**Kick-off: pneumatic robot tool changer, robot half**

Our customers run robots that need several grippers and welding guns in one shift, and changing them by hand stops the cell. We need the half that stays on the wrist, picks a tool from its stand and sets it down again. The tool half will be drawn afterwards to suit.

- 400 a year, works cost under 1,200 euros.
- Tools up to 240 kg. The joint carries 2,400 Nm of bending from any direction and 2,000 Nm of twist, emergency stops included.
- The tool stays on if the air fails.
- The robot may arrive 1.5 mm off to the side.
- Supply 6 to 10 bar, dry and filtered. Open and close ports G 1/8. Locked within 0.5 s at 6 bar.
- One air line to the tool: port G 1/2, 1,500 l/min of free air at 6 bar, shut by itself when no tool is on. Leave places at the joint for more lines in later versions.
- 24 V signals for open, locked and tool present. "Locked" must not show without a tool.
- Within 225 mm square, at most 70 mm between wrist and tool, at most 10 kg.
- Wrist: ISO 9409-1, six M10 on a 125 mm circle, threads 18 mm deep, recess 80 H7 and over 6 mm deep, 10 mm dowel hole midway between two screws.
- Our side modules: four for signals, each with four M6 on 44 x 30 mm and two 6 mm pins 44 mm apart; one wide power and water module with two M10 72 mm apart, two 6 mm pins 92 mm apart and four M6 on 96 x 38.5 mm.
- Weld shop, 10 to 50 °C. Customers change seals and worn locating parts in their own workshop.

We mill, turn, grind, laser-cut, bend and weld in house. Suppliers cast, forge, extrude, mould plastics and rubber, print, coil springs, heat-treat and coat.

The designer's answer:

**What a 240 kg tool does to the joint**

Hanging straight down, 240 kg pulls with 2.4 kN. The 2,400 Nm of bending is far harder on the joint.

Bending can come from any direction, and that settles the lock. Two latches at opposite edges, about 180 mm apart, would take 13 kN: 2,400 / 0.18 on one of them in their own plane, or 2,400 / (2 x 0.09) on each across it. They also use up two sides that the modules need. Balls thrown outwards by one piston on the axis work alike all round and leave the sides free. I take six 15 mm balls, 60° apart, 12 mm in front of the body and 48.3 mm from the axis when fully out.

A bent tool tips about the edge of its bearing face, 75 mm out. The balls then lie 123, 99, 99, 51, 51 and 27 mm from the pivot. The worst takes 2,400 Nm x 123 mm / 40,700 mm² = 7.3 kN. The tool's weight adds 0.4 kN, which makes 7.7 kN. I estimate the contact stress at 3,300 MPa, against about 4,200 MPa for hardened bearing steel.

Aluminium would dent under that, but the body holds about 1.4 litres of metal: 4 kg in aluminium, 11 kg in steel, and 11 kg alone breaks the limit. So the body is 7075-T6, and a steel ball holder sits in its front. The holder's 150 mm bearing face stands 0.5 mm proud, so the tool rests on steel. The six M10 x 65 screws pass through holder and body into the wrist, which takes the balls' pull past the aluminium threads. Bending adds about 2 x 2,400 / (6 x 0.0625) = 12.8 kN to the worst screw, against a preload of 79 Nm / (0.2 x 10 mm) = 40 kN.

The wrist also fixes the cylinder. Its screw holes reach in to 57 mm from the axis. A 106 mm bore leaves 4 mm of wall there, and 3 mm at the 108 mm mouth. At 6 bar it pushes with 8,825 mm² x 0.6 MPa = 5.3 kN, plus 0.33 kN from a spring.

**Out fast, then hard, and never back by itself**

The balls must move 5.2 mm to go from flush to locked. A single 14° slope would need 5.2 / tan 14° = 21 mm of stroke, and at least 3 mm more for a safety land with a rounded edge. That is 11 mm more than I want, and the 60 mm between wrist and tool would become 71 mm. One 22° slope fits into 13 mm, but with friction of 0.1 it squeezes the balls with only 11 kN in all, where 14° gives 5.6 / tan(14° + 5.7°) = 16 kN. So each ball runs in a groove with two slopes: 60° throws it out, 14° wedges it. The whole stroke is 13 mm.

A 14° slope can be driven back. Without air and friction, the spring's 330 N resists only 330 / tan 14° = 1.3 kN of radial load. Between the slopes I therefore put a land that leans back by up to 3° over about 1.2 mm. If a shock moves the piston that far, the balls' load no longer drives it back.

The grooves are only 6% wider than the balls, which spreads the contact better than a plain cone. The price is that the piston must not turn, so a 6 mm pin in the cylinder floor runs in a slot in its hollow. Opening air acts on the ring between the 106 mm bore and the 83 mm rod: 3,414 mm² x 0.6 MPa = 2.05 kN, against 540 N from the squeezed spring.

On a tool the piston stalls about 2.4 mm before its stop, which leaves 0.6 mm of ball throw for tolerance and wear. It also helps with the signals. A magnetic switch, taught to be on over the locking slope and off at the stop, goes off again when the piston finds no tool. A second switch feels the open end. Both sit in blind holes and sense a magnet in the piston through less than 3 mm of aluminium. An inductive switch in the front face sees the tool. The leads run in a side channel to a signal module. There the "locked" switch takes its 24 V from the tool switch's output, with both cores on one terminal. Fed directly, it would blink without a tool as the piston passes. It and two controller inputs take about 25 mA, and such an output usually gives 100 mA.

**Finding the tool, and feeding it**

Three 16 mm pins stand out 40 mm. They taper to 12.5 mm over 14 mm, so they catch an offset of 1.75 mm. The holder's boss is 24 mm high and enters 16 mm later than the pins, when they have already centred the tool. The pins take three of the four corners and the air coupling the fourth, so a tool fits only one way round. In twist each pin takes 2,000 / (3 x 0.0925) = 7.2 kN if all three share evenly and the ball pockets give no help. Four polyurethane dampers cushion the last half millimetre.

The coupling holds a spring-loaded poppet that the tool's nipple pushes in by 13.5 mm. The nipple, slotted 3 mm deep at its end, seals in the first ring after 6.5 mm, and the poppet's head leaves the second after 7.3 mm, so no air is lost in between. The G 1/2 port sits 13 mm to the side of the coupling's axis, because opposite it the thread would break through the corner.

**Making 400 a year**

The cost aim decides how the body is made. A casting die would load its price onto 400 bodies a year and still leave the bores, ducts and mating faces to machine. I mill the body from plate, bore the cylinder on the lathe from the spigot, and hard-anodise it. That asks for straight ducts and round pocket corners.

The holder is turned from 16MnCr5 and case-hardened, hard where balls and tool bear and tough inside. The piston is 100Cr6 hardened through, because ball contact stresses it below the skin; its grooves run out at the front so that cutter and wheel can leave. Pins, shell and poppet are turned; suppliers mould the dampers and coil the springs. Clips and sensor plate are laser-cut, with no press tool to pay for. Balls, screws, dowels, O-rings, switches, magnet and the 3/2 valve are bought in standard sizes.

Guide pins, front dowel, key pin and tool switch go into the body first, then the locking spring. Rings and piston are put into the holder from behind, the balls from the front before the piston. The holder is lowered over the key pin and drawn down with four M6 screws. Dampers, coupling, piston switches, clips and rear dowel follow. The cylinder's mouth is wider than the piston's ring, so the ring passes the opening duct untouched.

**Verdicts**

- **Bending, 2,400 Nm:** missed as drawn; the ball stress is an estimate, to be tested. At 6 bar I expect the tool to begin to tip at about 1,000 Nm. The land should keep the tool on, but the joint is softer above that. This is the main weakness, and the price of a cylinder inside the screw circle. The locking slope must drop to about 5°, where a friction of 0.1 stops the balls from driving the piston back; the rod's O-ring must then sit further back, clear of the longer grooves. The longer stroke has to be fitted into the 10 mm of height left, and opening gets harder. With 5.6 / tan(5° + 5.7°) = 30 kN of squeeze instead of 16 kN, tipping would begin at about 1,900 Nm. Whether greased balls hold the piston from there to 2,400 Nm, and whether 6 bar still opens the lock, is to be tested.
- **Twist, 2,000 Nm:** to be tested; the 7.2 kN a pin holds only if all three share evenly. At the wrist, a friction of 0.1 under 237 kN of clamping holds 1,480 Nm, and the dowel takes the rest with 8.3 kN.
- **Air failure:** spring and land hold the piston; to be tested with a 240 kg tool. The spring also closes the lock when air fails, so fingers must stay clear. Each unit must therefore come with a 3/2 valve for the opening line, G 1/8, for 24 V and 10 bar, which isn't in the model yet. The cell's gate switch feeds it. When the gate opens, the valve's spring vents the line, so that the lock has shut before anyone reaches it.
- **Offset 1.5 mm:** met, 1.75 mm.
- **Locking in 0.5 s:** to be tested. The stroke and the piston's hollow need about 1.7 l of free air through a 4 mm duct. The longer stroke will need more.
- **Supply to 10 bar:** the piston then pushes on the holder with 9.2 kN, against about 8 kN of preload in each of four M6 screws. Met by calculation; each unit gets a leak test.
- **Tool air:** I estimate 83 mm² at the narrowest place, so 1,500 l/min flows at 43 m/s at 6 bar. The pressure loss is to be tested. The valve shuts by itself.
- **More air lines:** met, four stepped holes in the holder's flange wait for seals; the ducts behind them come with those versions.
- **Signals:** missed for the weld shop. A welding gun's field may disturb the magnetic switches, so a weld-proof make must be found that fits their 6.6 mm holes. "Open" and "tool present" are to be tested. "Locked" can't show without a tool, because its switch then has no current.
- **Size:** met, 200 mm square against 225 mm, and 60 mm between faces against 70 mm.
- **Mass:** met, 8.3 kg, or 8.6 kg with the wrist screws, of the 10 kg allowed.
- **Wrist, ports and modules:** met. The wrist screws reach 10 + 65 - 59.5 = 15.5 mm into threads 18 mm deep, and the 80 h7 spigot is 6 mm high, in a recess deeper than that. Ports and module holes have the sizes and spacings asked for. Where two M6 holes meet under a corner, the module's screws may go only 7.5 mm deep.
- **10 to 50 °C:** met, within the range of NBR (about -30 to 100 °C) and polyurethane (about -20 to 80 °C).
- **Service:** met. Off the wrist, the holder comes out to the front for the seals, and worn pins are pressed out through 8 mm holes behind them. Nothing pulls the balls back in except the tool's ring, so they must stay greased and be checked.
- **Cost:** not costed. Milling without a die, laser-cut sheet and standard bought parts serve it, but don't show that it stays under 1,200 euros. Every piece, coating and hour of work has to be priced before release, the 3/2 valve included.

**To do next**

The model that follows has none of these changes yet. All three hold up its release.

1. Redraw the piston and what it runs in, then load the lock to 2,400 Nm, with air and without, and open it at 6 bar.
2. Find weld-proof piston switches and try them beside a working gun.
3. Choose the 3/2 valve and add it to the parts.

design.py (build123d, millimetres) builds the pieces and their assembly, and ends with product, the parts list, where each made piece names the folder of its shop programs. Its other words: bodies: what moves as one, the first standing still; joins: how the copies of a body hold; joints: a tree, each at 0 in the pose drawn; after: joints that move first; holds_by: the pair that keeps a setting, or hand, or load; stops: copies that meet at the end of a range; followers: pushed along until they touch; springs: their two ends; cables: drawn only; order: each copy with the way it comes from, and how far; show: about six seconds of the product at work; stands: false if it is held, hung or bolted down; mounted: what a wall, door or bench holds; hosted: borne by the machine named in part_of; pushed: stays until it is moved on; part_of: the larger machine; carries: the load of its use; yearly: how many are made in a year; spec: the ratings, loads, sizes and flows of such a product; tolerances: datums, sizes and fits that matter, by piece.

FILE: design.py
"""Pneumatic robot tool changer for 240 kg, robot half, locked."""
from math import cos, radians, sin, sqrt, tan

from build123d import *


# Round pieces lie about z, the tool side up. An _AT is a depth behind the body's front face.
# Body
SIZE, THICK, CORNER, EDGE_R = 200, 59.5, 41.5, 3
AIR_CORNER = 25.5
CYLINDER_D, FLOOR_AT = 106, 54
NECK_D, MOUTH_AT, MOUTH_LEAD, RING_LEAD_ANGLE = 108, 27.5, 1.5, 20  # the cylinder's mouth is wider, so that the piston's ring passes clear of the duct in it
FEED_W, FEED_END = 15, 52.5  # a channel in the floor leads the locking air under the open piston
RECESS_D = 160.4
# Spigot, screws and dowel of the robot flange ISO 9409-1-125-6-M10
SPIGOT_D, SPIGOT_H = 80, 6
BOLT_R, BOLT_START, BOLT_HOLE, BOLT_BORE, BOLT_AT, BOLT_L = 62.5, 30, 11, 17, 10, 65
DOWEL_D, DOWEL_L, DOWEL_OUT = 10, 30, 10
DOWEL_PRESS, DOWEL_SLOT_W, DOWEL_SLOT_L = 9.97, 10.15, 10.7  # its hole in the body, and its radial slot in the ball holder
# Tapped holes: thread, tap drill, thread depth, drill depth
HOLDER_TAP = (6, 5, 18, 22)
MODULE_TAP = (6, 5, 9, 12)  # where two of them meet under a corner, the modules' screws go 7.5 deep
WATER_TAP = (10, 8.5, 20, 25)
CLIP_TAP = (3, 2.5, 7, 9)
PIN_TAP = (6, 5, 15, 18)
PRESENT_TAP = (4, 3.3, 10.5, 12.5)
PLATE_TAP = (4, 3.3, 9.5, 12)
PILOT_TAP = (9.73, 8.8, 10, 28)  # ISO 228 G 1/8, open and close
SUPPLY_TAP = (20.96, 19, 15, 32)  # ISO 228 G 1/2, tool air
COUPLING_TAP = (24, 22.5, 16, 44)  # M24 x 1.5
# Side faces, by the angle that they look along; places are (clockwise from the middle, depth)
RIGHT, UPPER_RIGHT, TOP, UPPER_LEFT, LEFT, BOTTOM, LOWER_RIGHT = 0, 45, 90, 135, 180, 270, 315
MODULE_W, MODULE_L, MODULE_AT, TOP_MODULE = 44, 30, 36, 31  # signal modules: four M6, two pins
LOCATOR_D, LOCATOR_DEPTH = 6, 7
WATER_AT, WATER_BOLT, WATER_LOCATOR, WIDE_SCREW, WIDE_SCREW_AT = 33, 36, 46, 48, (10.5, 49)
MARK_PLACE, MARK_W, MARK_L, MARK_DEPTH = -24, 3, 11, 1
CHANNEL_W, CHANNEL_DEPTH, CHANNEL_AT, CHANNEL_END, BRANCH_AT = 4.5, 8, 42.5, 45, 33
BAY_W, BAY_L, BAY_AT, BAY_R, BAY_DEPTH = 34, 30, 42, 5, 30  # sensor bay
CLIP_W, CLIP_L, CLIP_T, CLIP_R, CLIP_SCREW = 12, 25, 2.66, 3, 10
CLIP_HOLE, CLIP_SINK, CLIP_SEAT, CLIP_PLAY = 3.4, 6.8, 3.2, 0.2
CLIP_AT, CLIP_SCREW_L = THICK - CLIP_SCREW, 8
CLIPS = {UPPER_RIGHT: [(0, CLIP_AT)], RIGHT: [(-24, CLIP_AT), (24, CLIP_AT)],
         BOTTOM: [(-45, CLIP_AT + BRANCH_AT - CHANNEL_AT)]}
PILOT_AT, DUCT_AT, DUCT_D, SUPPLY_PLACE = (25, 51.5), (25, 53.5), 4, (-59, 44)
# Two switches, closed and open, sit on the floors of blind holes and feel the piston's magnet through the wall
SENSOR_AT, SENSOR_D, SENSOR_L, SENSOR_HOLE, SENSOR_RING_H = (31, 44), 6.5, 25, 6.6, 1.2
PLATE_W, PLATE_L, PLATE_T, PLATE_R, PLATE_HOLE, PLATE_EYE = 12, 20, 1.9, 2, 4.5, 3  # it holds them, through an O-ring each
PRESENT_X, PRESENT_Y, PRESENT_D, PRESENT_HOLE = -12, -88, 6.5, 6.6
PRESENT_L, PRESENT_SCREW_AT, CABLE_D = 22, 15, 2
CABLE_HOLE, BEND_ROOM_D, BEND_ROOM_DEPTH = 5, 12, 15  # behind its seat, and the open room in which its lead bends
# Its set screw, with a nylon tip
TIP_SCREW_D = 4  # thread, major diameter
TIP_SCREW_L = 8  # length with the tip
TIP_SCREW_PITCH = 0.7  # thread pitch, coarse
TIP_SCREW_KEY = 2  # hexagon socket, across flats
TIP_SCREW_SOCKET = 2.5  # socket depth
TIP_SCREW_TIP = 2  # tip diameter
TIP_SCREW_OUT = 1  # how far the tip stands out
TIP_SCREW_IN = 0.9  # how deep the tip sits in the screw
# Ball holder
FLANGE_D, PAD_D, PAD_H = 160, 150, 0.5
FLANGE_T = 15
BOSS_D, BOSS_H, BOSS_TAPER, BOSS_CHAMFER, BOSS_R = 101, 24, 3.5, 1.5, 2
BORE_D, LEAD, ROOT_R = 83, 0.8, 0.7  # chamfers that go in first, radii at shoulders
NECK_AT, STOP_D, STOP_AT, NECK_PLAY = 23.5, 90, 26, 0.04
SCREW_START, SCREW_HOLE, SCREW_BORE, SCREW_AT = 16.5, 6.6, 10.5, 6
SEAT_R, SEAT_D, SEAT_DEPTH = 67, 15.5, 6.5  # for the dampers, and four more that stay empty
SPARE_ANGLES, SPARE_STEP, SPARE_D = (60, 120, 240, 300), 1.5, 13  # for air seals of other versions, with no duct behind
BALLS, BALL_D, BALL_Z, BALL_BORE, LIP_ANGLE, BALL_FLOAT = 6, 15, 12, 15.25, 14, 0.3
# O-rings; those on the neck and the head lie a little stretched in their grooves
CORD, GLAND_W, GLAND_H, GLAND_R, ROD_RING_AT, NECK_RING_AT, HEAD_RING_AT = 3, 4, 2.6, 0.6, 11, 19, 34.5
# Piston
CAM_Z, DISH_D, DISH_DEPTH, DISH_R = 21, 65, 3.5, 3
STROKE, ROD_PLAY, HEAD_PLAY, HEAD_CHAMFER = 13, 0.08, 0.2, 2
HOLLOW_D, HOLLOW_Z, HOLLOW_R, SPRING_SEAT_D, SPRING_SEAT = 68, 2.5, 2, 50, 3
TRACK_R, TRACK_MOUTH = 15.875 / 2, 35  # ball tracks, a little wider than the balls
ENTRY_ANGLE, BACK_ANGLE, LAND_R, LAND_END, LOCK_ANGLE, BLEND = 60, 3, 39.8, 6.1, 14, 1
NOSE_R = 2  # between entry slope and land; the balls ride on it as they draw the tool in
KEY_XY, KEY_D, KEY_L, KEY_IN, KEY_PRESS, KEY_SLOT_W = (35, 0), 6, 30, 8, 5.97, 7  # a pin in the cylinder's floor keeps the tracks under the balls
MAGNET_D, MAGNET_L, MAGNET_AT, MAGNET_HOLE, MAGNET_DEPTH = 3, 3, 29.25, 3.1, 3.3
SPRING_D, SPRING_WIRE = 48, 5
# Guide pins and dampers
PIN_R, PIN_D, PIN_H, PIN_TIP_D, PIN_TIP_R, PIN_TAPER_L, PIN_BORE = 92.5, 16, 40, 12.5, 1, 14, 5
PIN_SIDES, PIN_SCREW_AT = (UPPER_RIGHT, UPPER_LEFT, LOWER_RIGHT), 12
PIN_DEPTH, PIN_GRIP, PIN_LEAD, PIN_WAIST_D, PIN_WAIST_W = 24, 0.04, (0.6, 2), 14, 7
KNOCK_OUT_D = 8  # behind each pin, to press it out when worn
DAMPER_H, DAMPER_CUP_D, DAMPER_CUP, DAMPER_R = 7, 8.5, 4, 0.8
DAMPER_GRIP, DAMPER_LEAD, DAMPER_RELIEF = 0.5, 1, 2  # the relief in its foot gives it room to bulge
# Air coupling
COUPLING_XY, NOTCH_R, NOTCH_DEPTH, NOTCH_TIP_R = (-72, -72), 20, 11.5, 2
HEX_AF, HEX_H, HEX_TURN, HEX_CORNER_D, HEX_CHAMFER = 27, 7.5, 15, 30, 0.8
MOUTH_D, MOUTH_DEPTH, VALVE_D, POPPET_LEAD = 21, 1.5, 16.5, (0.5, 1.2)
SHELL_L, SHELL_THREAD_END, SLEEVE_D, VALVE_L, CHAMBER_D = 38, 21, 22, 11, 20  # from the hexagon's top
SHELL_GLAND_D, SHELL_GLAND_W, PORT_D, PORT_DEPTH = 21.8, 2.65, 25, 3.2
# The tool's nipple is as thick as the poppet's head and has slots 3 deep in its end. Its plain part
# enters the first ring after 6.5 of lift, and the head leaves the second after 7.3
VALVE_RINGS, VALVE_GLAND_D, VALVE_GLAND_W, LIFT = (3.5, 8.5), 18.9, 2, 13.5
POPPET_PLAY, POPPET_HEAD, WINGS, WING_END, WING_FLAT, TAIL_D = 0.1, 10.5, 3, 26, 6, 11.5
POPPET_BORE, POPPET_CROWN, RETURN_D, RETURN_WIRE = 9.5, 4, 9, 1.2

HALF = SIZE / 2
FLAT = HALF - CORNER  # half the width of a main side
SLANT = CORNER / sqrt(2)  # half the width of a cut corner
OUTLINE = [(-FLAT, HALF), (FLAT, HALF), (HALF, FLAT), (HALF, -FLAT), (FLAT, -HALF),
           (AIR_CORNER - HALF, -HALF), (-HALF, AIR_CORNER - HALF), (-HALF, FLAT)]
HEAD_AT = FLOOR_AT - STROKE  # back of the piston
BOSS_FOOT_D = BOSS_D + 2 * (BOSS_H - PAD_H) * tan(radians(BOSS_TAPER))
BALL_R = LAND_R + BALL_D / 2 / cos(radians(LOCK_ANGLE)) + (CAM_Z - BALL_Z - LAND_END) * tan(radians(LOCK_ANGLE))
BALL_OPEN_R = TRACK_MOUTH + BALL_D / 2 / cos(radians(ENTRY_ANGLE)) + (CAM_Z - BALL_Z - STROKE) * tan(radians(ENTRY_ANGLE))
LIP_R = BALL_R + BALL_FLOAT + (BALL_D / cos(radians(LIP_ANGLE)) - BALL_BORE) / 2 / tan(radians(LIP_ANGLE))
SPRING_L = HOLLOW_Z + FLOOR_AT + 2 * SPRING_SEAT
RETURN_L = HEX_H + COUPLING_TAP[3] - POPPET_CROWN
POPPET_L = HEX_H + COUPLING_TAP[3] - LIFT
CHAMBER_AT = VALVE_L + (CHAMBER_D - VALVE_D) / 2
RING_LEAD = (NECK_D - CYLINDER_D) / 2 / tan(radians(RING_LEAD_ANGLE))
KEY_SLOT_DEPTH = KEY_L - KEY_IN + 1
SENSOR_DEPTH = SENSOR_L + SENSOR_RING_H
DOWN = (Align.CENTER, Align.CENTER, Align.MAX)
UP = (Align.CENTER, Align.CENTER, Align.MIN)


def polar(r, angles):
    return [(r * cos(radians(a)), r * sin(radians(a))) for a in angles]


def module(middle):
    """Screw and pin places of one signal module."""
    rows = (middle - MODULE_W / 2, middle + MODULE_W / 2)
    return [(t, MODULE_AT + k * MODULE_L / 2) for t in rows for k in (-1, 1)], [(t, MODULE_AT) for t in rows]


BALL_ANGLES = range(0, 360, 360 // BALLS)
BOLTS = polar(BOLT_R, range(BOLT_START, 360, 60))
SCREWS = polar(BOLT_R, [SCREW_START + a for a in range(0, 360, 90)])
DAMPERS = polar(SEAT_R, range(45, 360, 90))
SPARES = polar(SEAT_R, SPARE_ANGLES)
PINS = polar(PIN_R, PIN_SIDES)
SENSORS = [(0, at) for at in SENSOR_AT]
PILOTS = [(0, at) for at in PILOT_AT]
DUCTS = [(0, at) for at in DUCT_AT]
PLATE_PLACE = (0, sum(SENSOR_AT) / 2)
PLATE_EYES = [(0, at - PLATE_PLACE[1]) for at in SENSOR_AT]
DOWEL_XY = (BOLT_R, 0)
WATER_BOLTS = [(k * WATER_BOLT, WATER_AT) for k in (-1, 1)]
MODULES = {  # side: screws, pins
    TOP: [a + b for a, b in zip(module(-TOP_MODULE), module(TOP_MODULE))],
    UPPER_RIGHT: module(0),
    UPPER_LEFT: module(0),
    RIGHT: ([(k * WIDE_SCREW, at) for k in (-1, 1) for at in WIDE_SCREW_AT], [(k * WATER_LOCATOR, WATER_AT) for k in (-1, 1)])}
CHANNELS = {  # side: runs of the cable channel as from, to, depth
    TOP: [(CHANNEL_END, FLAT + CHANNEL_W, CHANNEL_AT)],
    UPPER_RIGHT: [(-SLANT - CHANNEL_W, SLANT + CHANNEL_W, CHANNEL_AT)],
    RIGHT: [(-FLAT - CHANNEL_W, FLAT + CHANNEL_W, CHANNEL_AT)],
    LOWER_RIGHT: [(-SLANT - CHANNEL_W, -BAY_W / 4, CHANNEL_AT), (BAY_W / 4, SLANT + CHANNEL_W, BRANCH_AT)],
    BOTTOM: [(-FLAT - CHANNEL_W, -PRESENT_X, BRANCH_AT)]}


def reach(angle):
    """From the axis to a side face."""
    return (HALF + FLAT) / sqrt(2) if angle % 90 else HALF


def side(angle, sunk=0):
    """A side face: x runs clockwise, y is the depth behind the front."""
    x, y = polar(1, [angle])[0]
    return Plane(Vector(x, y) * (reach(angle) - sunk), x_dir=(y, -x), z_dir=(x, y))


def holes(plane, places, d, depth):
    with Locations(plane), Locations(*places):
        Cylinder(d / 2, depth, align=DOWN, mode=Mode.SUBTRACT)


def tapped(plane, places, tap):
    thread, drill, thread_depth, drill_depth = tap
    holes(plane, places, drill, drill_depth)
    holes(plane, places, thread, thread_depth)


def lead_in(plane, places, d, depth, angle=30):
    with Locations(plane), Locations(*places):
        Cone(d / 2, d / 2 + depth * tan(radians(angle)), depth, align=DOWN, mode=Mode.SUBTRACT)


def level(depth):
    return Plane.XY.offset(-depth)


def gland(root, z, width, out=1, corner=0):
    """A groove in a half section, open from its root outward (1) or inward (-1)."""
    with Locations((root + out * width, z)):
        if corner:
            RectangleRounded(2 * width, width, corner, mode=Mode.SUBTRACT)
        else:
            Rectangle(2 * width, width, mode=Mode.SUBTRACT)


def make_body():
    with BuildPart() as body:
        with BuildSketch(level(NOTCH_DEPTH)) as outline:
            Polygon(*OUTLINE[::-1], align=None)
            fillet(outline.vertices(), EDGE_R)
        extrude(amount=NOTCH_DEPTH - THICK)
        with BuildSketch() as front:
            Polygon(*OUTLINE[::-1], align=None)
            fillet(front.vertices().filter_by(lambda v: max(v.X, v.Y) > 0), EDGE_R)
            with Locations(COUPLING_XY):
                Circle(NOTCH_R, mode=Mode.SUBTRACT)
                Rectangle(CORNER, 2 * NOTCH_R, rotation=45, align=(Align.MAX, Align.CENTER), mode=Mode.SUBTRACT)
            fillet(front.vertices().sort_by(Axis((0, 0, 0), (1, 1, 0)))[:2], NOTCH_TIP_R)
        extrude(amount=-NOTCH_DEPTH)
        with Locations(level(THICK)):
            Cylinder(SPIGOT_D / 2, SPIGOT_H, align=DOWN)
        chamfer(body.edges().sort_by(Axis.Z)[0], LEAD)

        # cylinder and fastenings
        holes(level(0), [(0, 0)], RECESS_D, FLANGE_T)
        holes(level(0), [(0, 0)], NECK_D, MOUTH_AT)
        holes(level(0), [(0, 0)], CYLINDER_D, FLOOR_AT)
        holes(level(FLOOR_AT), [(0, 0)], SPRING_SEAT_D, SPRING_SEAT)
        lead_in(level(FLANGE_T), [(0, 0)], NECK_D, MOUTH_LEAD)
        lead_in(level(MOUTH_AT), [(0, 0)], CYLINDER_D, RING_LEAD, RING_LEAD_ANGLE)
        holes(level(FLOOR_AT), [KEY_XY], KEY_PRESS, KEY_IN + 1)
        holes(level(0), BOLTS, BOLT_HOLE, THICK)
        holes(level(0), [DOWEL_XY], DOWEL_PRESS, THICK)
        tapped(level(FLANGE_T), SCREWS, HOLDER_TAP)
        holes(level(0), PINS, PIN_D, PIN_DEPTH)
        holes(level(0), PINS, KNOCK_OUT_D, THICK)
        lead_in(level(0), PINS, PIN_D, LEAD)
        for angle in PIN_SIDES:
            tapped(side(angle), [(0, PIN_SCREW_AT)], PIN_TAP)

        # air ports
        tapped(level(NOTCH_DEPTH), [COUPLING_XY], COUPLING_TAP)
        holes(level(NOTCH_DEPTH), [COUPLING_XY], PORT_D, PORT_DEPTH)
        lead_in(level(NOTCH_DEPTH), [COUPLING_XY], PORT_D, LEAD)
        tapped(side(LEFT), [SUPPLY_PLACE], SUPPLY_TAP)
        tapped(side(LEFT), PILOTS, PILOT_TAP)
        holes(side(LEFT), DUCTS, DUCT_D, HALF)
        with BuildSketch(level(FLOOR_AT)), Locations((-FEED_END / 2, 0)):
            SlotOverall(FEED_END, FEED_W)
        extrude(amount=-SPRING_SEAT, mode=Mode.SUBTRACT)

        # faces for modules
        for angle, (screws, pins) in MODULES.items():
            tapped(side(angle), screws, MODULE_TAP)
            holes(side(angle), pins, LOCATOR_D, LOCATOR_DEPTH)
        tapped(side(RIGHT), WATER_BOLTS, WATER_TAP)
        with BuildSketch(side(UPPER_RIGHT)), Locations((MARK_PLACE, 0)):
            SlotOverall(2 * MARK_L, MARK_W, rotation=90)
        extrude(amount=-MARK_DEPTH, mode=Mode.SUBTRACT)

        # sensors and their leads
        with BuildSketch(side(LOWER_RIGHT)), Locations((0, BAY_AT)):
            RectangleRounded(BAY_W, BAY_L, BAY_R)
        extrude(amount=-BAY_DEPTH, mode=Mode.SUBTRACT)
        holes(side(LOWER_RIGHT, BAY_DEPTH), SENSORS, SENSOR_HOLE, SENSOR_DEPTH)
        tapped(side(LOWER_RIGHT, BAY_DEPTH), [PLATE_PLACE], PLATE_TAP)
        holes(level(0), [(PRESENT_X, PRESENT_Y)], PRESENT_HOLE, PRESENT_L)
        holes(level(0), [(PRESENT_X, PRESENT_Y)], CABLE_HOLE, BRANCH_AT)
        holes(side(BOTTOM), [(-PRESENT_X, BRANCH_AT)], BEND_ROOM_D, BEND_ROOM_DEPTH)
        tapped(side(BOTTOM), [(-PRESENT_X, PRESENT_SCREW_AT)], PRESENT_TAP)
        for angle, runs in CHANNELS.items():
            with BuildSketch(side(angle)):
                for start, end, at in runs:
                    with Locations(((start + end) / 2, at)):
                        SlotCenterToCenter(end - start, CHANNEL_W)
            extrude(amount=-CHANNEL_DEPTH, mode=Mode.SUBTRACT)
        for angle, places in CLIPS.items():
            with BuildSketch(side(angle)), Locations(*[(t, at + CLIP_SCREW) for t, at in places]):
                RectangleRounded(CLIP_W + 2 * CLIP_PLAY, 2 * (CLIP_L + CLIP_PLAY), CLIP_R)
            extrude(amount=-CLIP_SEAT, mode=Mode.SUBTRACT)
            tapped(side(angle, CLIP_SEAT), places, CLIP_TAP)
    return body.part


def make_ball_holder():
    bore, neck = BORE_D / 2, (NECK_D - NECK_PLAY) / 2
    with BuildPart() as holder:
        with BuildSketch(Plane.XZ.rotated((0, 0, 180 / BALLS))) as section:  # between two ball bores
            Polygon((bore, -STOP_AT), (STOP_D / 2, -STOP_AT), (STOP_D / 2, -NECK_AT), (neck, -NECK_AT), (neck, -FLANGE_T),
                    (FLANGE_D / 2, -FLANGE_T), (FLANGE_D / 2, 0), (PAD_D / 2 + PAD_H, 0), (PAD_D / 2, PAD_H),
                    (BOSS_FOOT_D / 2, PAD_H), (BOSS_D / 2, BOSS_H), (bore, BOSS_H), align=None)
            fillet(section.vertices().sort_by_distance((BOSS_FOOT_D / 2, PAD_H))[0], BOSS_R)
            chamfer(section.vertices().sort_by_distance((BOSS_D / 2, BOSS_H))[0], BOSS_CHAMFER)
            for corner in (neck, -FLANGE_T), (STOP_D / 2, -NECK_AT):
                fillet(section.vertices().sort_by_distance(corner)[0], ROOT_R)
            for corner in (bore, -STOP_AT), (neck, -NECK_AT), (FLANGE_D / 2, -FLANGE_T):
                chamfer(section.vertices().sort_by_distance(corner)[0], LEAD)
            gland(bore + GLAND_H, -ROD_RING_AT, GLAND_W, -1, GLAND_R)
            gland(NECK_D / 2 - GLAND_H, -NECK_RING_AT, GLAND_W, 1, GLAND_R)
        revolve(axis=Axis.Z)
        pad = level(-PAD_H)
        for places, hole, counterbore, at in (BOLTS, BOLT_HOLE, BOLT_BORE, BOLT_AT), (SCREWS, SCREW_HOLE, SCREW_BORE, SCREW_AT):
            holes(pad, places, hole, PAD_H + FLANGE_T)
            holes(pad, places, counterbore, PAD_H + at)
        with BuildSketch(pad), Locations(DOWEL_XY):
            SlotOverall(DOWEL_SLOT_L, DOWEL_SLOT_W)
        extrude(amount=-PAD_H - FLANGE_T, mode=Mode.SUBTRACT)
        holes(pad, DAMPERS, SEAT_D, SEAT_DEPTH)
        holes(pad, SPARES, SEAT_D, SPARE_STEP)
        holes(pad, SPARES, SPARE_D, PAD_H + FLANGE_T)
        # each ball's bore narrows to a lip that keeps the ball in
        lip = BALL_D / 3
        for angle in BALL_ANGLES:
            with Locations(side(angle, reach(angle) - LIP_R)), Locations((0, -BALL_Z)):
                Cylinder(BALL_BORE / 2, BALL_D, align=DOWN, mode=Mode.SUBTRACT)
                Cone(BALL_BORE / 2, BALL_BORE / 2 - lip * tan(radians(LIP_ANGLE)), lip, align=UP, mode=Mode.SUBTRACT)
    return holder.part


def track_line():
    """Middle line of a ball track as (r, z): entry slope, safety land, locking slope.
    The land leans back, so that without air the balls' load holds the piston in."""
    entry, back, lock = (Vector(*polar(1, [a])[0]) for a in (ENTRY_ANGLE, -BACK_ANGLE, LOCK_ANGLE))  # square to each
    up_entry, up_land, up_lock = (v.rotate(Axis.Z, 90) for v in (entry, back, lock))
    second = Vector(LAND_R, CAM_Z - LAND_END) + (back + lock) * TRACK_R / (1 + back.dot(lock))
    first = second + up_land * ((Vector(TRACK_MOUTH, CAM_Z) - second).dot(entry) + TRACK_R) / up_land.dot(entry)
    return [(v.X, v.Y) for v in (first + up_entry * 1.5 * TRACK_R, first, second, second - up_lock * TRACK_R)]


def make_piston():
    """Head, rod and cam in one; it goes into the holder from behind, past the balls."""
    rod, head = (BORE_D - ROD_PLAY) / 2, (CYLINDER_D - HEAD_PLAY) / 2
    with BuildPart() as track:
        with BuildLine(Plane.XZ) as line:
            FilletPolyline(*track_line(), radius=[TRACK_R + NOSE_R, BLEND])
        with BuildSketch(Plane(line.wire() @ 0, x_dir=(0, 1, 0), z_dir=line.wire() % 0)):
            Circle(TRACK_R)
            with Locations((0, -BLEND)):
                Rectangle(2 * TRACK_R, 2 * TRACK_R, align=(Align.CENTER, Align.MIN), mode=Mode.SUBTRACT)
        sweep(path=line.wire())
    with BuildPart() as piston:
        with BuildSketch(Plane.XZ) as section:
            Polygon((0, HOLLOW_Z + SPRING_SEAT), (SPRING_SEAT_D / 2, HOLLOW_Z + SPRING_SEAT), (SPRING_SEAT_D / 2, HOLLOW_Z),
                    (HOLLOW_D / 2, HOLLOW_Z), (HOLLOW_D / 2, -HEAD_AT), (head, -HEAD_AT), (head, -STOP_AT), (rod, -STOP_AT),
                    (rod, CAM_Z), (DISH_D / 2, CAM_Z), (DISH_D / 2 - DISH_DEPTH, CAM_Z - DISH_DEPTH), (0, CAM_Z - DISH_DEPTH), align=None)
            fillet(section.vertices().sort_by_distance((HOLLOW_D / 2, HOLLOW_Z))[0], HOLLOW_R)
            for corner in (rod, -STOP_AT), (SPRING_SEAT_D / 2, HOLLOW_Z + SPRING_SEAT):
                fillet(section.vertices().sort_by_distance(corner)[0], ROOT_R)
            for corner in (DISH_D / 2, CAM_Z), (DISH_D / 2 - DISH_DEPTH, CAM_Z - DISH_DEPTH):
                fillet(section.vertices().sort_by_distance(corner)[0], DISH_R)
            for corner, size in ((rod, CAM_Z), LEAD), ((head, -HEAD_AT), HEAD_CHAMFER):
                chamfer(section.vertices().sort_by_distance(corner)[0], size)
            gland(CYLINDER_D / 2 - GLAND_H, -HEAD_RING_AT, GLAND_W, 1, GLAND_R)
        revolve(axis=Axis.Z)
        with PolarLocations(0, BALLS):
            add(track.part, mode=Mode.SUBTRACT)
        with BuildSketch(level(HEAD_AT)):
            SlotCenterPoint((KEY_XY[0] / 2, 0), KEY_XY, KEY_SLOT_W)
        extrude(amount=KEY_SLOT_DEPTH, mode=Mode.SUBTRACT)
        holes(side(LOWER_RIGHT, reach(LOWER_RIGHT) - head), [(0, MAGNET_AT)], MAGNET_HOLE, MAGNET_DEPTH)
    return piston.part


def make_guide_pin():
    r, shank = PIN_D / 2, (PIN_D + PIN_GRIP) / 2
    with BuildPart() as pin:
        with BuildSketch(Plane.XZ) as section:
            Polygon((PIN_BORE / 2, -PIN_DEPTH), (r - PIN_LEAD[0], -PIN_DEPTH), (shank, PIN_LEAD[1] - PIN_DEPTH), (shank, 0), (r, 0),
                    (r, PIN_H - PIN_TAPER_L), (PIN_TIP_D / 2, PIN_H), (PIN_BORE / 2, PIN_H), align=None)
            fillet(section.vertices().sort_by_distance((r, PIN_H))[0], PIN_TIP_R)
            gland(PIN_WAIST_D / 2, -PIN_SCREW_AT, PIN_WAIST_W, 1, GLAND_R)
        revolve(axis=Axis.Z)
    return pin.part


def make_damper():
    with BuildPart() as damper:
        Cylinder((SEAT_D + DAMPER_GRIP) / 2, DAMPER_H, align=UP)
        chamfer(damper.edges().sort_by(Axis.Z)[0], DAMPER_LEAD)
        holes(level(-DAMPER_RELIEF), [(0, 0)], DAMPER_CUP_D, DAMPER_RELIEF)
        holes(level(-DAMPER_H), [(0, 0)], DAMPER_CUP_D, DAMPER_CUP)
        fillet(damper.edges().group_by(Axis.Z)[-1], DAMPER_R)
    return damper.part


def make_coupling_shell():
    """Its chamber guides the poppet over the whole lift, and both of the valve's rings lie in its bore."""
    thread, sleeve = COUPLING_TAP[0] / 2, SLEEVE_D / 2
    with BuildPart() as shell:
        with BuildSketch(Plane.XZ):
            Polygon((MOUTH_D / 2, 0), (VALVE_D / 2, -MOUTH_DEPTH), (VALVE_D / 2, -VALVE_L), (CHAMBER_D / 2, -CHAMBER_AT),
                    (CHAMBER_D / 2, -SHELL_L), (sleeve, -SHELL_L), (sleeve, -SHELL_THREAD_END), (thread, thread - sleeve - SHELL_THREAD_END),
                    (thread, -HEX_H), (HEX_CORNER_D / 2, -HEX_H), (HEX_CORNER_D / 2, -HEX_CHAMFER), (HEX_AF / 2, 0), align=None)
            gland(SHELL_GLAND_D / 2, -HEX_H - SHELL_GLAND_W / 2, SHELL_GLAND_W)
            for at in VALVE_RINGS:
                gland(VALVE_GLAND_D / 2, -at, VALVE_GLAND_W, -1)
        revolve(axis=Axis.Z)
        with BuildSketch():
            RegularPolygon(HEX_AF / 2, 6, major_radius=False)
        extrude(amount=-SHELL_L, mode=Mode.INTERSECT)
    return shell.part


def make_poppet():
    """Its head fills the shell's rings; pushed in, it lets air pass between its three wings and round the head."""
    head, wing = (VALVE_D - POPPET_PLAY) / 2, (CHAMBER_D - POPPET_PLAY) / 2
    with BuildPart() as poppet:
        with BuildSketch(Plane.XZ):
            Polygon((0, 0), (head - POPPET_LEAD[0], 0), (head, -POPPET_LEAD[1]), (head, POPPET_PLAY / 2 - VALVE_L), (wing, POPPET_PLAY / 2 - CHAMBER_AT),
                    (wing, -WING_END), (TAIL_D / 2, -WING_END), (TAIL_D / 2, -POPPET_L), (0, -POPPET_L), align=None)
        revolve(axis=Axis.Z)
        with BuildSketch(level(POPPET_HEAD)), PolarLocations(WING_FLAT, WINGS):
            Rectangle(CHAMBER_D, CHAMBER_D, align=(Align.MIN, Align.CENTER))
        extrude(amount=-WING_END, mode=Mode.SUBTRACT)
        holes(level(POPPET_CROWN), [(0, 0)], POPPET_BORE, POPPET_L)
    return poppet.part


def make_sensor_plate():
    with BuildPart() as plate:
        with BuildSketch():
            RectangleRounded(PLATE_W, PLATE_L, PLATE_R)
            Circle(PLATE_HOLE / 2, mode=Mode.SUBTRACT)
            with Locations(*PLATE_EYES):
                Circle(PLATE_EYE / 2, mode=Mode.SUBTRACT)
        extrude(amount=PLATE_T)
    return plate.part


def make_cable_clip():
    with BuildPart() as clip:
        with BuildSketch() as flat:
            with Locations((0, CLIP_SCREW)):
                Rectangle(CLIP_W, CLIP_L, align=(Align.CENTER, Align.MAX))
            fillet(flat.vertices().group_by(Axis.Y)[0], CLIP_R)
        extrude(amount=CLIP_T)
        with Locations((0, 0, CLIP_T)):
            CounterSinkHole(CLIP_HOLE / 2, CLIP_SINK / 2, counter_sink_angle=90)
    return clip.part


def make_spring(d, wire, length):
    with BuildPart() as spring:
        Cylinder(d / 2, length, align=UP)
        Hole(d / 2 - wire)
    return spring.part


def make_locking_spring():
    return make_spring(SPRING_D, SPRING_WIRE, SPRING_L)


def make_poppet_spring():
    return make_spring(RETURN_D, RETURN_WIRE, RETURN_L)


def make_cap_screw(d, length, head, key):
    with BuildPart() as screw:
        Cylinder(head / 2, d, align=UP)
        Cylinder(d / 2, length, align=DOWN)
        chamfer([screw.edges().sort_by(Axis.Z)[k] for k in (0, -1)], d / 12)
        with BuildSketch(level(-d)):
            RegularPolygon(key / 2, 6, major_radius=False)
        extrude(amount=-0.55 * d, mode=Mode.SUBTRACT)
    return screw.part


def make_set_screw(d, length):
    with BuildPart() as screw:
        Cylinder(d / 2, length, align=DOWN)
        chamfer(screw.edges().sort_by(Axis.Z)[0], 0.6)
        with BuildSketch():
            RegularPolygon(d / 4, 6, major_radius=False)
        extrude(amount=-0.4 * d, mode=Mode.SUBTRACT)
    return screw.part


def make_tip_screw_screw():
    up = (Align.CENTER, Align.CENTER, Align.MIN)
    with BuildPart() as screw:
        with Locations((0, 0, TIP_SCREW_OUT)):
            Cylinder(TIP_SCREW_D / 2, TIP_SCREW_L - TIP_SCREW_OUT, align=up)
        chamfer(screw.edges().filter_by(GeomType.CIRCLE), 0.6 * TIP_SCREW_PITCH)
        with Locations((0, 0, TIP_SCREW_OUT)):
            Cylinder(TIP_SCREW_TIP / 2, TIP_SCREW_IN, align=up, mode=Mode.SUBTRACT)
        with BuildSketch(Plane.XY.offset(TIP_SCREW_L)):
            RegularPolygon(TIP_SCREW_KEY / 2, 6, major_radius=False)
        extrude(amount=-TIP_SCREW_SOCKET, mode=Mode.SUBTRACT)
    return screw.part


def make_tip_screw_tip():
    with BuildPart() as tip:
        Cylinder(TIP_SCREW_TIP / 2, TIP_SCREW_OUT + TIP_SCREW_IN, align=(Align.CENTER, Align.CENTER, Align.MIN))
        chamfer(tip.edges().sort_by(Axis.Z)[0], 0.08 * TIP_SCREW_TIP)
    return tip.part


def make_clip_screw():
    with BuildPart() as screw:
        Cone(1.5, 3.36, 1.86, align=DOWN)
        Cylinder(1.5, CLIP_SCREW_L, align=DOWN)
        with BuildSketch():
            RegularPolygon(1, 6, major_radius=False)
        extrude(amount=-1.3, mode=Mode.SUBTRACT)
    return screw.part


def make_dowel():
    with BuildPart() as dowel:
        Cylinder(DOWEL_D / 2, DOWEL_L, align=DOWN)
        chamfer(dowel.edges().filter_by(GeomType.CIRCLE), 0.6)
        CounterSinkHole(3, 3.6, 10, counter_sink_angle=120)  # M6, to pull it by
    return dowel.part


def make_plain(d, length, edge):
    """A bought pin, magnet or switch, standing on its inner end."""
    with BuildPart() as part:
        Cylinder(d / 2, length, align=UP)
        chamfer(part.edges().filter_by(GeomType.CIRCLE), edge)
    return part.part


def make_present_sensor():
    with BuildPart() as sensor:
        Cylinder(PRESENT_D / 2, PRESENT_L, align=DOWN)
        Hole(2, 0.3)  # sensing face
    return sensor.part


def make_ball():
    with BuildPart() as ball:
        Sphere(BALL_D / 2)
    return ball.part


def make_o_ring(bore, cord):
    with BuildPart() as ring:
        Torus((bore + cord) / 2, cord / 2)
    return ring.part


UNIT = Location((0, 0, HALF), (90, 0, 0))
COUPLING = UNIT * Pos(*COUPLING_XY, HEX_H - NOTCH_DEPTH)
SENSOR_SUNK = BAY_DEPTH + SENSOR_DEPTH
MAGNET_SUNK = reach(LOWER_RIGHT) - (CYLINDER_D - HEAD_PLAY) / 2 + MAGNET_DEPTH


def on_axis(depth, place=(0, 0)):
    return UNIT * Pos(*place, -depth)


def on_side(angle, t, depth, sunk):
    return UNIT * side(angle, sunk).location * Pos(t, depth)

if __name__ == "__main__":
    ball, pin, damper, clip, dowel = make_ball(), make_guide_pin(), make_damper(), make_cable_clip(), make_dowel()
    bolt, screw, clip_screw = make_cap_screw(10, BOLT_L, 16, 8), make_cap_screw(6, 25, 10, 5), make_clip_screw()
    pin_screw, sensor = make_set_screw(6, 10), make_plain(SENSOR_D, SENSOR_L, 0.2)
    clips = [on_side(angle, *place, CLIP_SEAT) for angle, places in CLIPS.items() for place in places]
    plate = on_side(LOWER_RIGHT, *PLATE_PLACE, BAY_DEPTH)
    sensor_clamp = on_side(BOTTOM, -PRESENT_X, PRESENT_SCREW_AT, HALF + PRESENT_Y - PRESENT_D / 2)
    assembly = Compound(children=[
        UNIT * make_body(),  # Body-1
        UNIT * make_ball_holder(),  # Ball holder-1
        UNIT * make_piston(),  # Piston-1
        *[on_axis(-BALL_Z, place) * ball for place in polar(BALL_R, BALL_ANGLES)],  # Ball
        on_axis(FLOOR_AT + SPRING_SEAT) * make_locking_spring(),  # Locking spring-1
        on_axis(FLOOR_AT + KEY_IN, KEY_XY) * make_plain(KEY_D, KEY_L, 0.5),  # Key pin-1
        on_side(LOWER_RIGHT, 0, MAGNET_AT, MAGNET_SUNK) * make_plain(MAGNET_D, MAGNET_L, 0.15),  # Magnet-1
        on_axis(NECK_RING_AT) * make_o_ring(NECK_D - GLAND_H - CORD, CORD),  # Neck O-ring-1
        on_axis(HEAD_RING_AT) * make_o_ring(CYLINDER_D - GLAND_H - CORD, CORD),  # Cylinder O-ring-1
        on_axis(ROD_RING_AT) * make_o_ring(82.5, CORD),  # Rod O-ring-1
        *[on_axis(0, place) * pin for place in PINS],  # Guide pin
        *[on_side(a, 0, PIN_SCREW_AT, reach(a) - PIN_R - PIN_WAIST_D / 2 - 10) * pin_screw for a in PIN_SIDES],  # Pin set screw, thread lock
        *[on_axis(SEAT_DEPTH - PAD_H, place) * damper for place in DAMPERS],  # Damper
        *[on_axis(BOLT_AT, place) * bolt for place in BOLTS],  # Mounting screw
        *[on_axis(SCREW_AT, place) * screw for place in SCREWS],  # Holder screw, thread lock
        on_axis(0, DOWEL_XY) * dowel,  # Dowel-1
        on_axis(THICK + DOWEL_OUT, DOWEL_XY) * Rot(180, 0, 0) * dowel,  # Dowel-2
        COUPLING * Rot(0, 0, HEX_TURN) * make_coupling_shell(),  # Coupling shell-1
        COUPLING * Pos(0, 0, -HEX_H - SHELL_GLAND_W / 2) * make_o_ring(21.5, 2),  # Shell O-ring-1
        COUPLING * make_poppet(),  # Poppet-1
        *[COUPLING * Pos(0, 0, -at) * make_o_ring(16, 1.5) for at in VALVE_RINGS],  # Poppet O-ring
        on_axis(NOTCH_DEPTH + COUPLING_TAP[3], COUPLING_XY) * make_poppet_spring(),  # Poppet spring-1
        *[place * clip for place in clips],  # Cable clip
        *[place * Pos(0, 0, CLIP_T - 0.04) * clip_screw for place in clips],  # Clip screw, thread lock
        *[on_side(LOWER_RIGHT, 0, at, SENSOR_SUNK) * sensor for at in SENSOR_AT],  # Piston sensor
        *[on_side(LOWER_RIGHT, 0, at, BAY_DEPTH + SENSOR_RING_H / 2) * make_o_ring(3, 1.5) for at in SENSOR_AT],  # Sensor O-ring
        plate * make_sensor_plate(),  # Sensor plate-1
        plate * Pos(0, 0, PLATE_T) * make_cap_screw(4, 10, 7, 3),  # Plate screw, thread lock-1
        on_axis(0, (PRESENT_X, PRESENT_Y)) * make_present_sensor(),  # Tool sensor-1
        sensor_clamp * make_tip_screw_screw(),  # Sensor set screw, thread lock-1
        sensor_clamp * make_tip_screw_tip(),  # Set screw tip-1
    ])


def point(place):
    return list(place.position)


def copies(name, n):
    return [f"{name}-{k + 1}" for k in range(n)]


def outward(angle, k=1):
    x, z = polar(k, [angle])[0]
    return [x, 0, z]


def along(angle, places, depth, sunk):
    return [(on_side(angle, t, depth, sunk), outward(angle + 90)) for t in places]


def lead(start, aside, sunk):
    """A sensor's lead: into the channel, and along it to the face of the signal module, which is sold apart."""
    runs = {LOWER_RIGHT: (-BAY_W / 2, 5 - SLANT), RIGHT: (FLAT - 5, 5 - FLAT), UPPER_RIGHT: (SLANT - 5, 5 - SLANT), TOP: (FLAT - 5, CHANNEL_END)}
    points = start + [p for angle, places in runs.items() for p in along(angle, places, CHANNEL_AT + aside, sunk)]
    return {"d": CABLE_D, "finish": "black rubber", "through": [["frame", point(place), way] for place, way in points]}


FRONT, BACK = [0, -1, 0], [0, 1, 0]
LOW, HIGH = CHANNEL_DEPTH - 0.7 * CABLE_D, CHANNEL_DEPTH - 1.7 * CABLE_D  # two leads on the channel's floor, one over them
LEADS = [lead([(on_side(LOWER_RIGHT, 0, at, sunk), outward(LOWER_RIGHT)) for sunk in (SENSOR_SUNK - SENSOR_L, BAY_DEPTH - 2 * PLATE_T)], k * CHANNEL_W / 4, LOW)
         for at, k in zip(SENSOR_AT, (-1, 1))]
LEADS += [lead([(on_axis(PRESENT_L, (PRESENT_X, PRESENT_Y)), BACK), (on_axis(BRANCH_AT - BEND_ROOM_D / 2, (PRESENT_X, PRESENT_Y)), BACK),
                *along(BOTTOM, (-PRESENT_X - BEND_ROOM_D / 2, 5 - FLAT), BRANCH_AT, HIGH), *along(LOWER_RIGHT, (SLANT - 5, BAY_W / 2), BRANCH_AT, HIGH)], 0, HIGH)]
THROWS = {f"throw {a}": (name, a) for name, a in zip(copies("Ball", BALLS), BALL_ANGLES)}
BALLS_IN = {joint: BALL_OPEN_R - BALL_R for joint, (name, a) in THROWS.items() if not 0 < a < 180}
STEEL, CAM_STEEL, TIP_SCREW = "case-hardening steel 16MnCr5", "bearing steel 100Cr6", "set screw with nylon tip M4 x 8, socket 2"
product = {
    "name": "Pneumatic robot tool changer, robot half",
    "yearly": 400,
    "part_of": "industrial robot",
    "stands": False,
    "mounted": ["Body-1"],
    "pieces": {
        "Body": {"folder": "body", "material": "aluminium 7075-T6", "finish": "#323234 anodised aluminium"},
        "Ball holder": {"folder": "ball_holder", "material": STEEL, "finish": "blackened steel"},
        "Piston": {"folder": "piston", "material": CAM_STEEL, "finish": "#58585a phosphated steel"},
        "Guide pin": {"folder": "guide_pin", "material": STEEL, "finish": "blackened steel"},
        "Damper": {"folder": "damper", "material": "rubber PU", "finish": "#7d7a62 rubber"},
        "Coupling shell": {"folder": "coupling_shell", "material": "stainless steel 303", "finish": "stainless steel",
                           "threads": [{"male": True, "d": COUPLING_TAP[0], "pitch": 1.5, "from": [0, 0, -HEX_H - SHELL_GLAND_W], "to": [0, 0, -SHELL_THREAD_END]}]},
        "Poppet": {"folder": "poppet", "material": "brass C360", "finish": "brass"},
        "Cable clip": {"folder": "cable_clip", "material": "stainless steel 304", "finish": "stainless steel"},
        "Sensor plate": {"folder": "sensor_plate", "material": "stainless steel 304", "finish": "stainless steel"},
        "Locking spring": {"folder": "locking_spring", "material": "spring steel", "finish": "phosphated steel"},
        "Poppet spring": {"folder": "poppet_spring", "material": "stainless steel 304", "finish": "stainless steel"},
        "Ball": {"bought": f"BALL {BALL_D}", "finish": "chrome"},
        "Cylinder O-ring": {"bought": "ORING 100x3", "material": "rubber NBR"},
        "Neck O-ring": {"bought": "ORING 102x3", "material": "rubber NBR"},
        "Rod O-ring": {"bought": "ORING 82.5x3", "material": "rubber NBR"},
        "Shell O-ring": {"bought": "ORING 21.5x2", "material": "rubber NBR"},
        "Poppet O-ring": {"bought": "ORING 16x1.5", "material": "rubber NBR"},
        "Sensor O-ring": {"bought": "ORING 3x1.5", "material": "rubber NBR"},
        "Mounting screw": {"bought": f"ISO4762 M10x{BOLT_L}", "finish": "zinc steel", "hosted": True},  # class 12.9 at 79 Nm, in zinc flake
        "Holder screw, thread lock": {"bought": "ISO4762 M6x25", "finish": "zinc steel"},
        "Pin set screw, thread lock": {"bought": "ISO4026 M6x10"},
        "Sensor set screw, thread lock": {"bought": TIP_SCREW, "material": "steel, 45H", "finish": "black steel", "grams": 0.45,
                                          "threads": [{"male": True, "d": TIP_SCREW_D, "pitch": TIP_SCREW_PITCH, "from": [0, 0, TIP_SCREW_OUT], "to": [0, 0, TIP_SCREW_L]}]},
        "Set screw tip": {"bought": TIP_SCREW, "material": "pa66", "finish": "white nylon", "grams": 0.007},
        "Clip screw, thread lock": {"bought": f"ISO10642 M3x{CLIP_SCREW_L}", "finish": "zinc steel"},
        "Plate screw, thread lock": {"bought": "ISO4762 M4x10", "finish": "zinc steel"},
        "Key pin": {"bought": "hardened dowel pin 6 m6 x 30, steel, ISO 8734", "material": "hardened steel, 60 HRC", "finish": "ground steel", "grams": 6.66},
        "Magnet": {"bought": f"MAGNET {MAGNET_D}x{MAGNET_L}"},
        "Dowel": {"bought": "pull dowel pin 10 m6 x 30, ISO 8735", "material": "hardened steel", "finish": "ground steel", "grams": 16},
        # taught on the finished unit: closed is on while the balls are on the locking slope, but off on the stop; open is on for the last 0.3 of the stroke
        "Piston sensor": {"bought": "magnetic switch 6.5 x 25, teachable, PNP 24 V, with lead", "material": "stainless steel", "finish": "stainless steel", "grams": 6},
        "Tool sensor": {"bought": "inductive sensor 6.5 x 22, flush, factor 1, range 2 mm on steel and aluminium, PNP 24 V, with lead", "material": "stainless steel", "finish": "stainless steel", "grams": 6},
    },
    "bodies": {"frame": ["Body-1"], "piston": ["Piston-1", "Cylinder O-ring-1", "Magnet-1"], "poppet": ["Poppet-1"],
               **{name: [name] for name in copies("Ball", BALLS)}},
    "joins": [*[[name, "Body-1", "press"] for name in copies("Guide pin", 3) + copies("Dowel", 2) + ["Key pin-1"]],
              *[[name, "Ball holder-1", "press"] for name in copies("Damper", 4)], ["Magnet-1", "Piston-1", "glue"]],
    "joints": [
        # 0 is the stop with no tool; on a tool the piston stalls against the balls 2.4 short of it, which leaves them 0.6 of throw for tolerance and wear
        {"name": "unlock", "type": "slide", "on": "frame", "moves": "piston", "at": point(UNIT), "axis": BACK, "range": [0, STROKE]},
        # the tool half's nipple pushes the poppet open
        {"name": "valve", "type": "slide", "on": "frame", "moves": "poppet", "at": point(COUPLING), "axis": BACK, "range": [0, LIFT]},
        # the balls roll loose in their bores: the cam drives them out, the tool half's ring pushes them back
        *[{"name": joint, "type": "slide", "on": "frame", "moves": name, "at": point(on_axis(-BALL_Z, *polar(BALL_R, [a]))), "axis": outward(a),
           "range": [BALL_OPEN_R - BALL_R, BALL_FLOAT], "after": {"unlock": STROKE}, "holds_by": "load"} for joint, (name, a) in THROWS.items()]],
    "followers": [{"joint": joint, "between": [name, "Piston-1"], **({"toward": -1} if joint not in BALLS_IN else {"pushed": True})} for joint, (name, a) in THROWS.items()],
    "cables": LEADS,  # three cores each, which end on the signal module's terminals
    "stops": [{"joint": "unlock", "at": 0, "between": ["Piston-1", "Ball holder-1"]},
              {"joint": "unlock", "at": STROKE, "between": ["Piston-1", "Body-1"]},
              {"joint": "valve", "at": 0, "between": ["Poppet-1", "Coupling shell-1"]},
              {"joint": "valve", "at": LIFT, "between": ["Poppet-1", "Body-1"]}],
    "springs": [
        {"copy": "Locking spring-1", "from": ["frame", point(on_axis(FLOOR_AT + SPRING_SEAT))], "to": ["piston", point(on_axis(-HOLLOW_Z - SPRING_SEAT))]},
        {"copy": "Poppet spring-1", "from": ["frame", point(COUPLING * Pos(0, 0, -POPPET_L - LIFT))], "to": ["poppet", point(COUPLING * Pos(0, 0, -POPPET_CROWN))]}],
    "order": [
        {"put": ["Body-1"]},
        {"put": copies("Guide pin", 3) + ["Dowel-1", "Key pin-1", "Tool sensor-1"], "from": FRONT, "travel": 70},
        *[{"put": [name], "from": outward(a), "travel": 20} for name, a in zip(copies("Pin set screw, thread lock", 3), PIN_SIDES)],
        {"put": ["Sensor set screw, thread lock-1", "Set screw tip-1"], "from": outward(BOTTOM), "travel": 15},
        {"put": ["Locking spring-1"], "from": FRONT, "travel": 70},
        {"group": "piston", "steps": [{"put": ["Piston-1"]}, {"put": ["Magnet-1"], "from": outward(LOWER_RIGHT), "travel": 10},
                                      {"put": ["Cylinder O-ring-1"], "from": BACK, "travel": 15}]},
        {"group": "lock", "steps": [
            {"put": ["Ball holder-1"]},
            {"put": ["Rod O-ring-1", "Neck O-ring-1"], "from": BACK, "travel": 25},
            *[{"put": [name], "path": [outward(a, -20), [0, -25, 0]]} for name, a in THROWS.values()],
            {"put": ["@piston"], "from": BACK, "travel": 60}]},
        {"put": ["@lock"], "from": FRONT, "travel": 60},
        {"put": copies("Holder screw, thread lock", 4), "from": FRONT, "travel": 35},
        {"put": copies("Damper", 4), "from": FRONT, "travel": 15},
        {"group": "coupling", "steps": [
            {"put": ["Coupling shell-1"]},
            {"put": ["Shell O-ring-1"], "from": BACK, "travel": 35},
            *[{"put": [name], "from": FRONT, "travel": 15} for name in copies("Poppet O-ring", 2)[::-1]],
            *[{"put": [name], "from": BACK, "travel": 45} for name in ("Poppet-1", "Poppet spring-1")]]},
        {"put": ["@coupling"], "from": FRONT, "travel": 60},
        *[{"put": names, "from": outward(LOWER_RIGHT), "travel": 60}
          for names in (copies("Piston sensor", 2), copies("Sensor O-ring", 2), ["Sensor plate-1"], ["Plate screw, thread lock-1"])],
        *[{"put": [f"{name}-{k}" for k in numbers], "from": outward(a), "travel": 15}
          for a, numbers in ((UPPER_RIGHT, [1]), (RIGHT, [2, 3]), (BOTTOM, [4])) for name in ("Cable clip", "Clip screw, thread lock")],
        {"put": ["Dowel-2"], "from": BACK, "travel": 30},
        {"put": copies("Mounting screw", 6), "from": FRONT, "travel": 80}],
    "tolerances": {
        "Body": {"general": "ISO 2768-mK", "datums": [[0, FLANGE_D / 2, -THICK], [SPIGOT_D / 2, 0, -THICK - SPIGOT_H / 2]],
                 "features": [{"at": [SPIGOT_D / 2, 0, -THICK - SPIGOT_H / 2], "size": "h7"},
                              {"at": [0, CYLINDER_D / 2, -HEAD_RING_AT], "size": "H7", "position": 0.05, "ra": 0.4},
                              {"at": [0, NECK_D / 2, -NECK_RING_AT], "size": "H7", "position": 0.05, "ra": 0.8},
                              {"at": [*DOWEL_XY, -THICK / 2], "d": DOWEL_PRESS, "position": 0.05},
                              {"at": [0, SPIGOT_D / 2, -FLOOR_AT], "place": 0.05}, {"at": [0, PAD_D / 2, -FLANGE_T], "place": 0.05},
                              *[{"at": [x, y, -PIN_DEPTH / 4], "d": PIN_D, "size": "H7", "position": 0.05} for x, y in PINS]]},
        "Ball holder": {"general": "ISO 2768-mK", "datums": [[-BOLT_R, 0, PAD_H], [0, BORE_D / 2, BALL_Z]],
                        "features": [{"at": [0, BORE_D / 2, BALL_Z], "size": "H6", "ra": 0.4},
                                     {"at": [0, (NECK_D - NECK_PLAY) / 2, -NECK_RING_AT - GLAND_H], "size": "h6", "position": 0.02},
                                     {"at": [-PAD_D / 2, 0, -FLANGE_T], "place": 0.02}, {"at": [0, STOP_D / 2 - 1, -STOP_AT], "place": 0.1},
                                     *[{"at": [x, y, BALL_Z], "d": BALL_BORE, "size": "H9", "position": 0.1} for x, y in polar(LIP_R - BALL_D / 4, BALL_ANGLES)]]},
        "Piston": {"general": "ISO 2768-mK", "datums": [[0, CYLINDER_D / 2 - 2, -STOP_AT], [0, (BORE_D - ROD_PLAY) / 2, 0]],
                   "features": [{"at": [0, (BORE_D - ROD_PLAY) / 2, 0], "size": "h6", "ra": 0.4}, {"at": [0, BORE_D / 2, -HEAD_AT], "place": 0.05},
                                *[{"at": [x, y, CAM_Z - LAND_END - 3], "position": 0.04, "ra": 0.4} for x, y in polar(LAND_R + 3 * tan(radians(LOCK_ANGLE)), BALL_ANGLES)]]},
        "Guide pin": {"general": "ISO 2768-mK", "features": [{"at": [(PIN_D + PIN_GRIP) / 2, 0, -PIN_DEPTH / 4], "size": "h6"}]}},
    "carries": [{"on": ["Ball holder-1"], "newtons": 2400, "way": FRONT}],  # it comes in through the six balls
    "spec": {
        "size": [SIZE, PIN_H + BOLT_AT + BOLT_L, SIZE], "grams": 8300, "volts": 24, "celsius": [10, 50],  # the mass is without the mounting screws
        "mates": [["Body-1", "robot tool 125", point(on_axis(THICK)), BACK],
                  ["Body-1", "G1/2 port", point(on_side(LEFT, *SUPPLY_PLACE, 0)), outward(LEFT)],
                  *[["Body-1", "G1/8 port", point(on_side(LEFT, *place, 0)), outward(LEFT)] for place in PILOTS]],
        "work": [{"drive": "unlock", "by": "fluid", "out": "throw 60", "travel": 5.2}],
        "loads": [{"in": "Body-1", "bar": 10}, {"in": "Coupling shell-1", "bar": 10},
                  # 2,400 Nm of bending, as one pull on the boss; the balls share it, 7.7 kN on the worst
                  {"on": "Ball holder-1", "newtons": 19500, "way": FRONT, "at": point(on_axis(-BOSS_H + 2, (BALL_R, 0)))},
                  # a third of the 2,000 Nm about the axis
                  {"on": "Guide pin-1", "newtons": 7200, "way": outward(UPPER_RIGHT + 90), "at": point(on_axis(-10, PINS[0]))}],
        "flows": [{"of": "air", "bar": 10, "in": point(on_side(LEFT, *SUPPLY_PLACE, 3)), "out": point(COUPLING * Pos(0, VALVE_D / 2 + 0.8, -0.3)),
                   "open": {"valve": LIFT}, "shut": {"valve": 0}, "bore": 10},
                  {"of": "air", "bar": 10, "in": point(on_side(LEFT, *PILOTS[0], 3)), "out": point(on_axis(PILOT_AT[0], (0, (STOP_D + CYLINDER_D) / 4))), "bore": DUCT_D},
                  {"of": "air", "bar": 10, "in": point(on_side(LEFT, *PILOTS[1], 3)), "out": point(on_axis(PILOT_AT[1])), "open": {"unlock": STROKE}, "bore": DUCT_D}]},
    "show": [{"move": {"unlock": STROKE}, "seconds": 1.2}, {"move": BALLS_IN, "seconds": 1}, {"move": {"valve": LIFT}, "seconds": 1},
             {"move": {"unlock": 0}, "seconds": 1.8}, {"move": {"valve": 0}, "seconds": 1}],
}
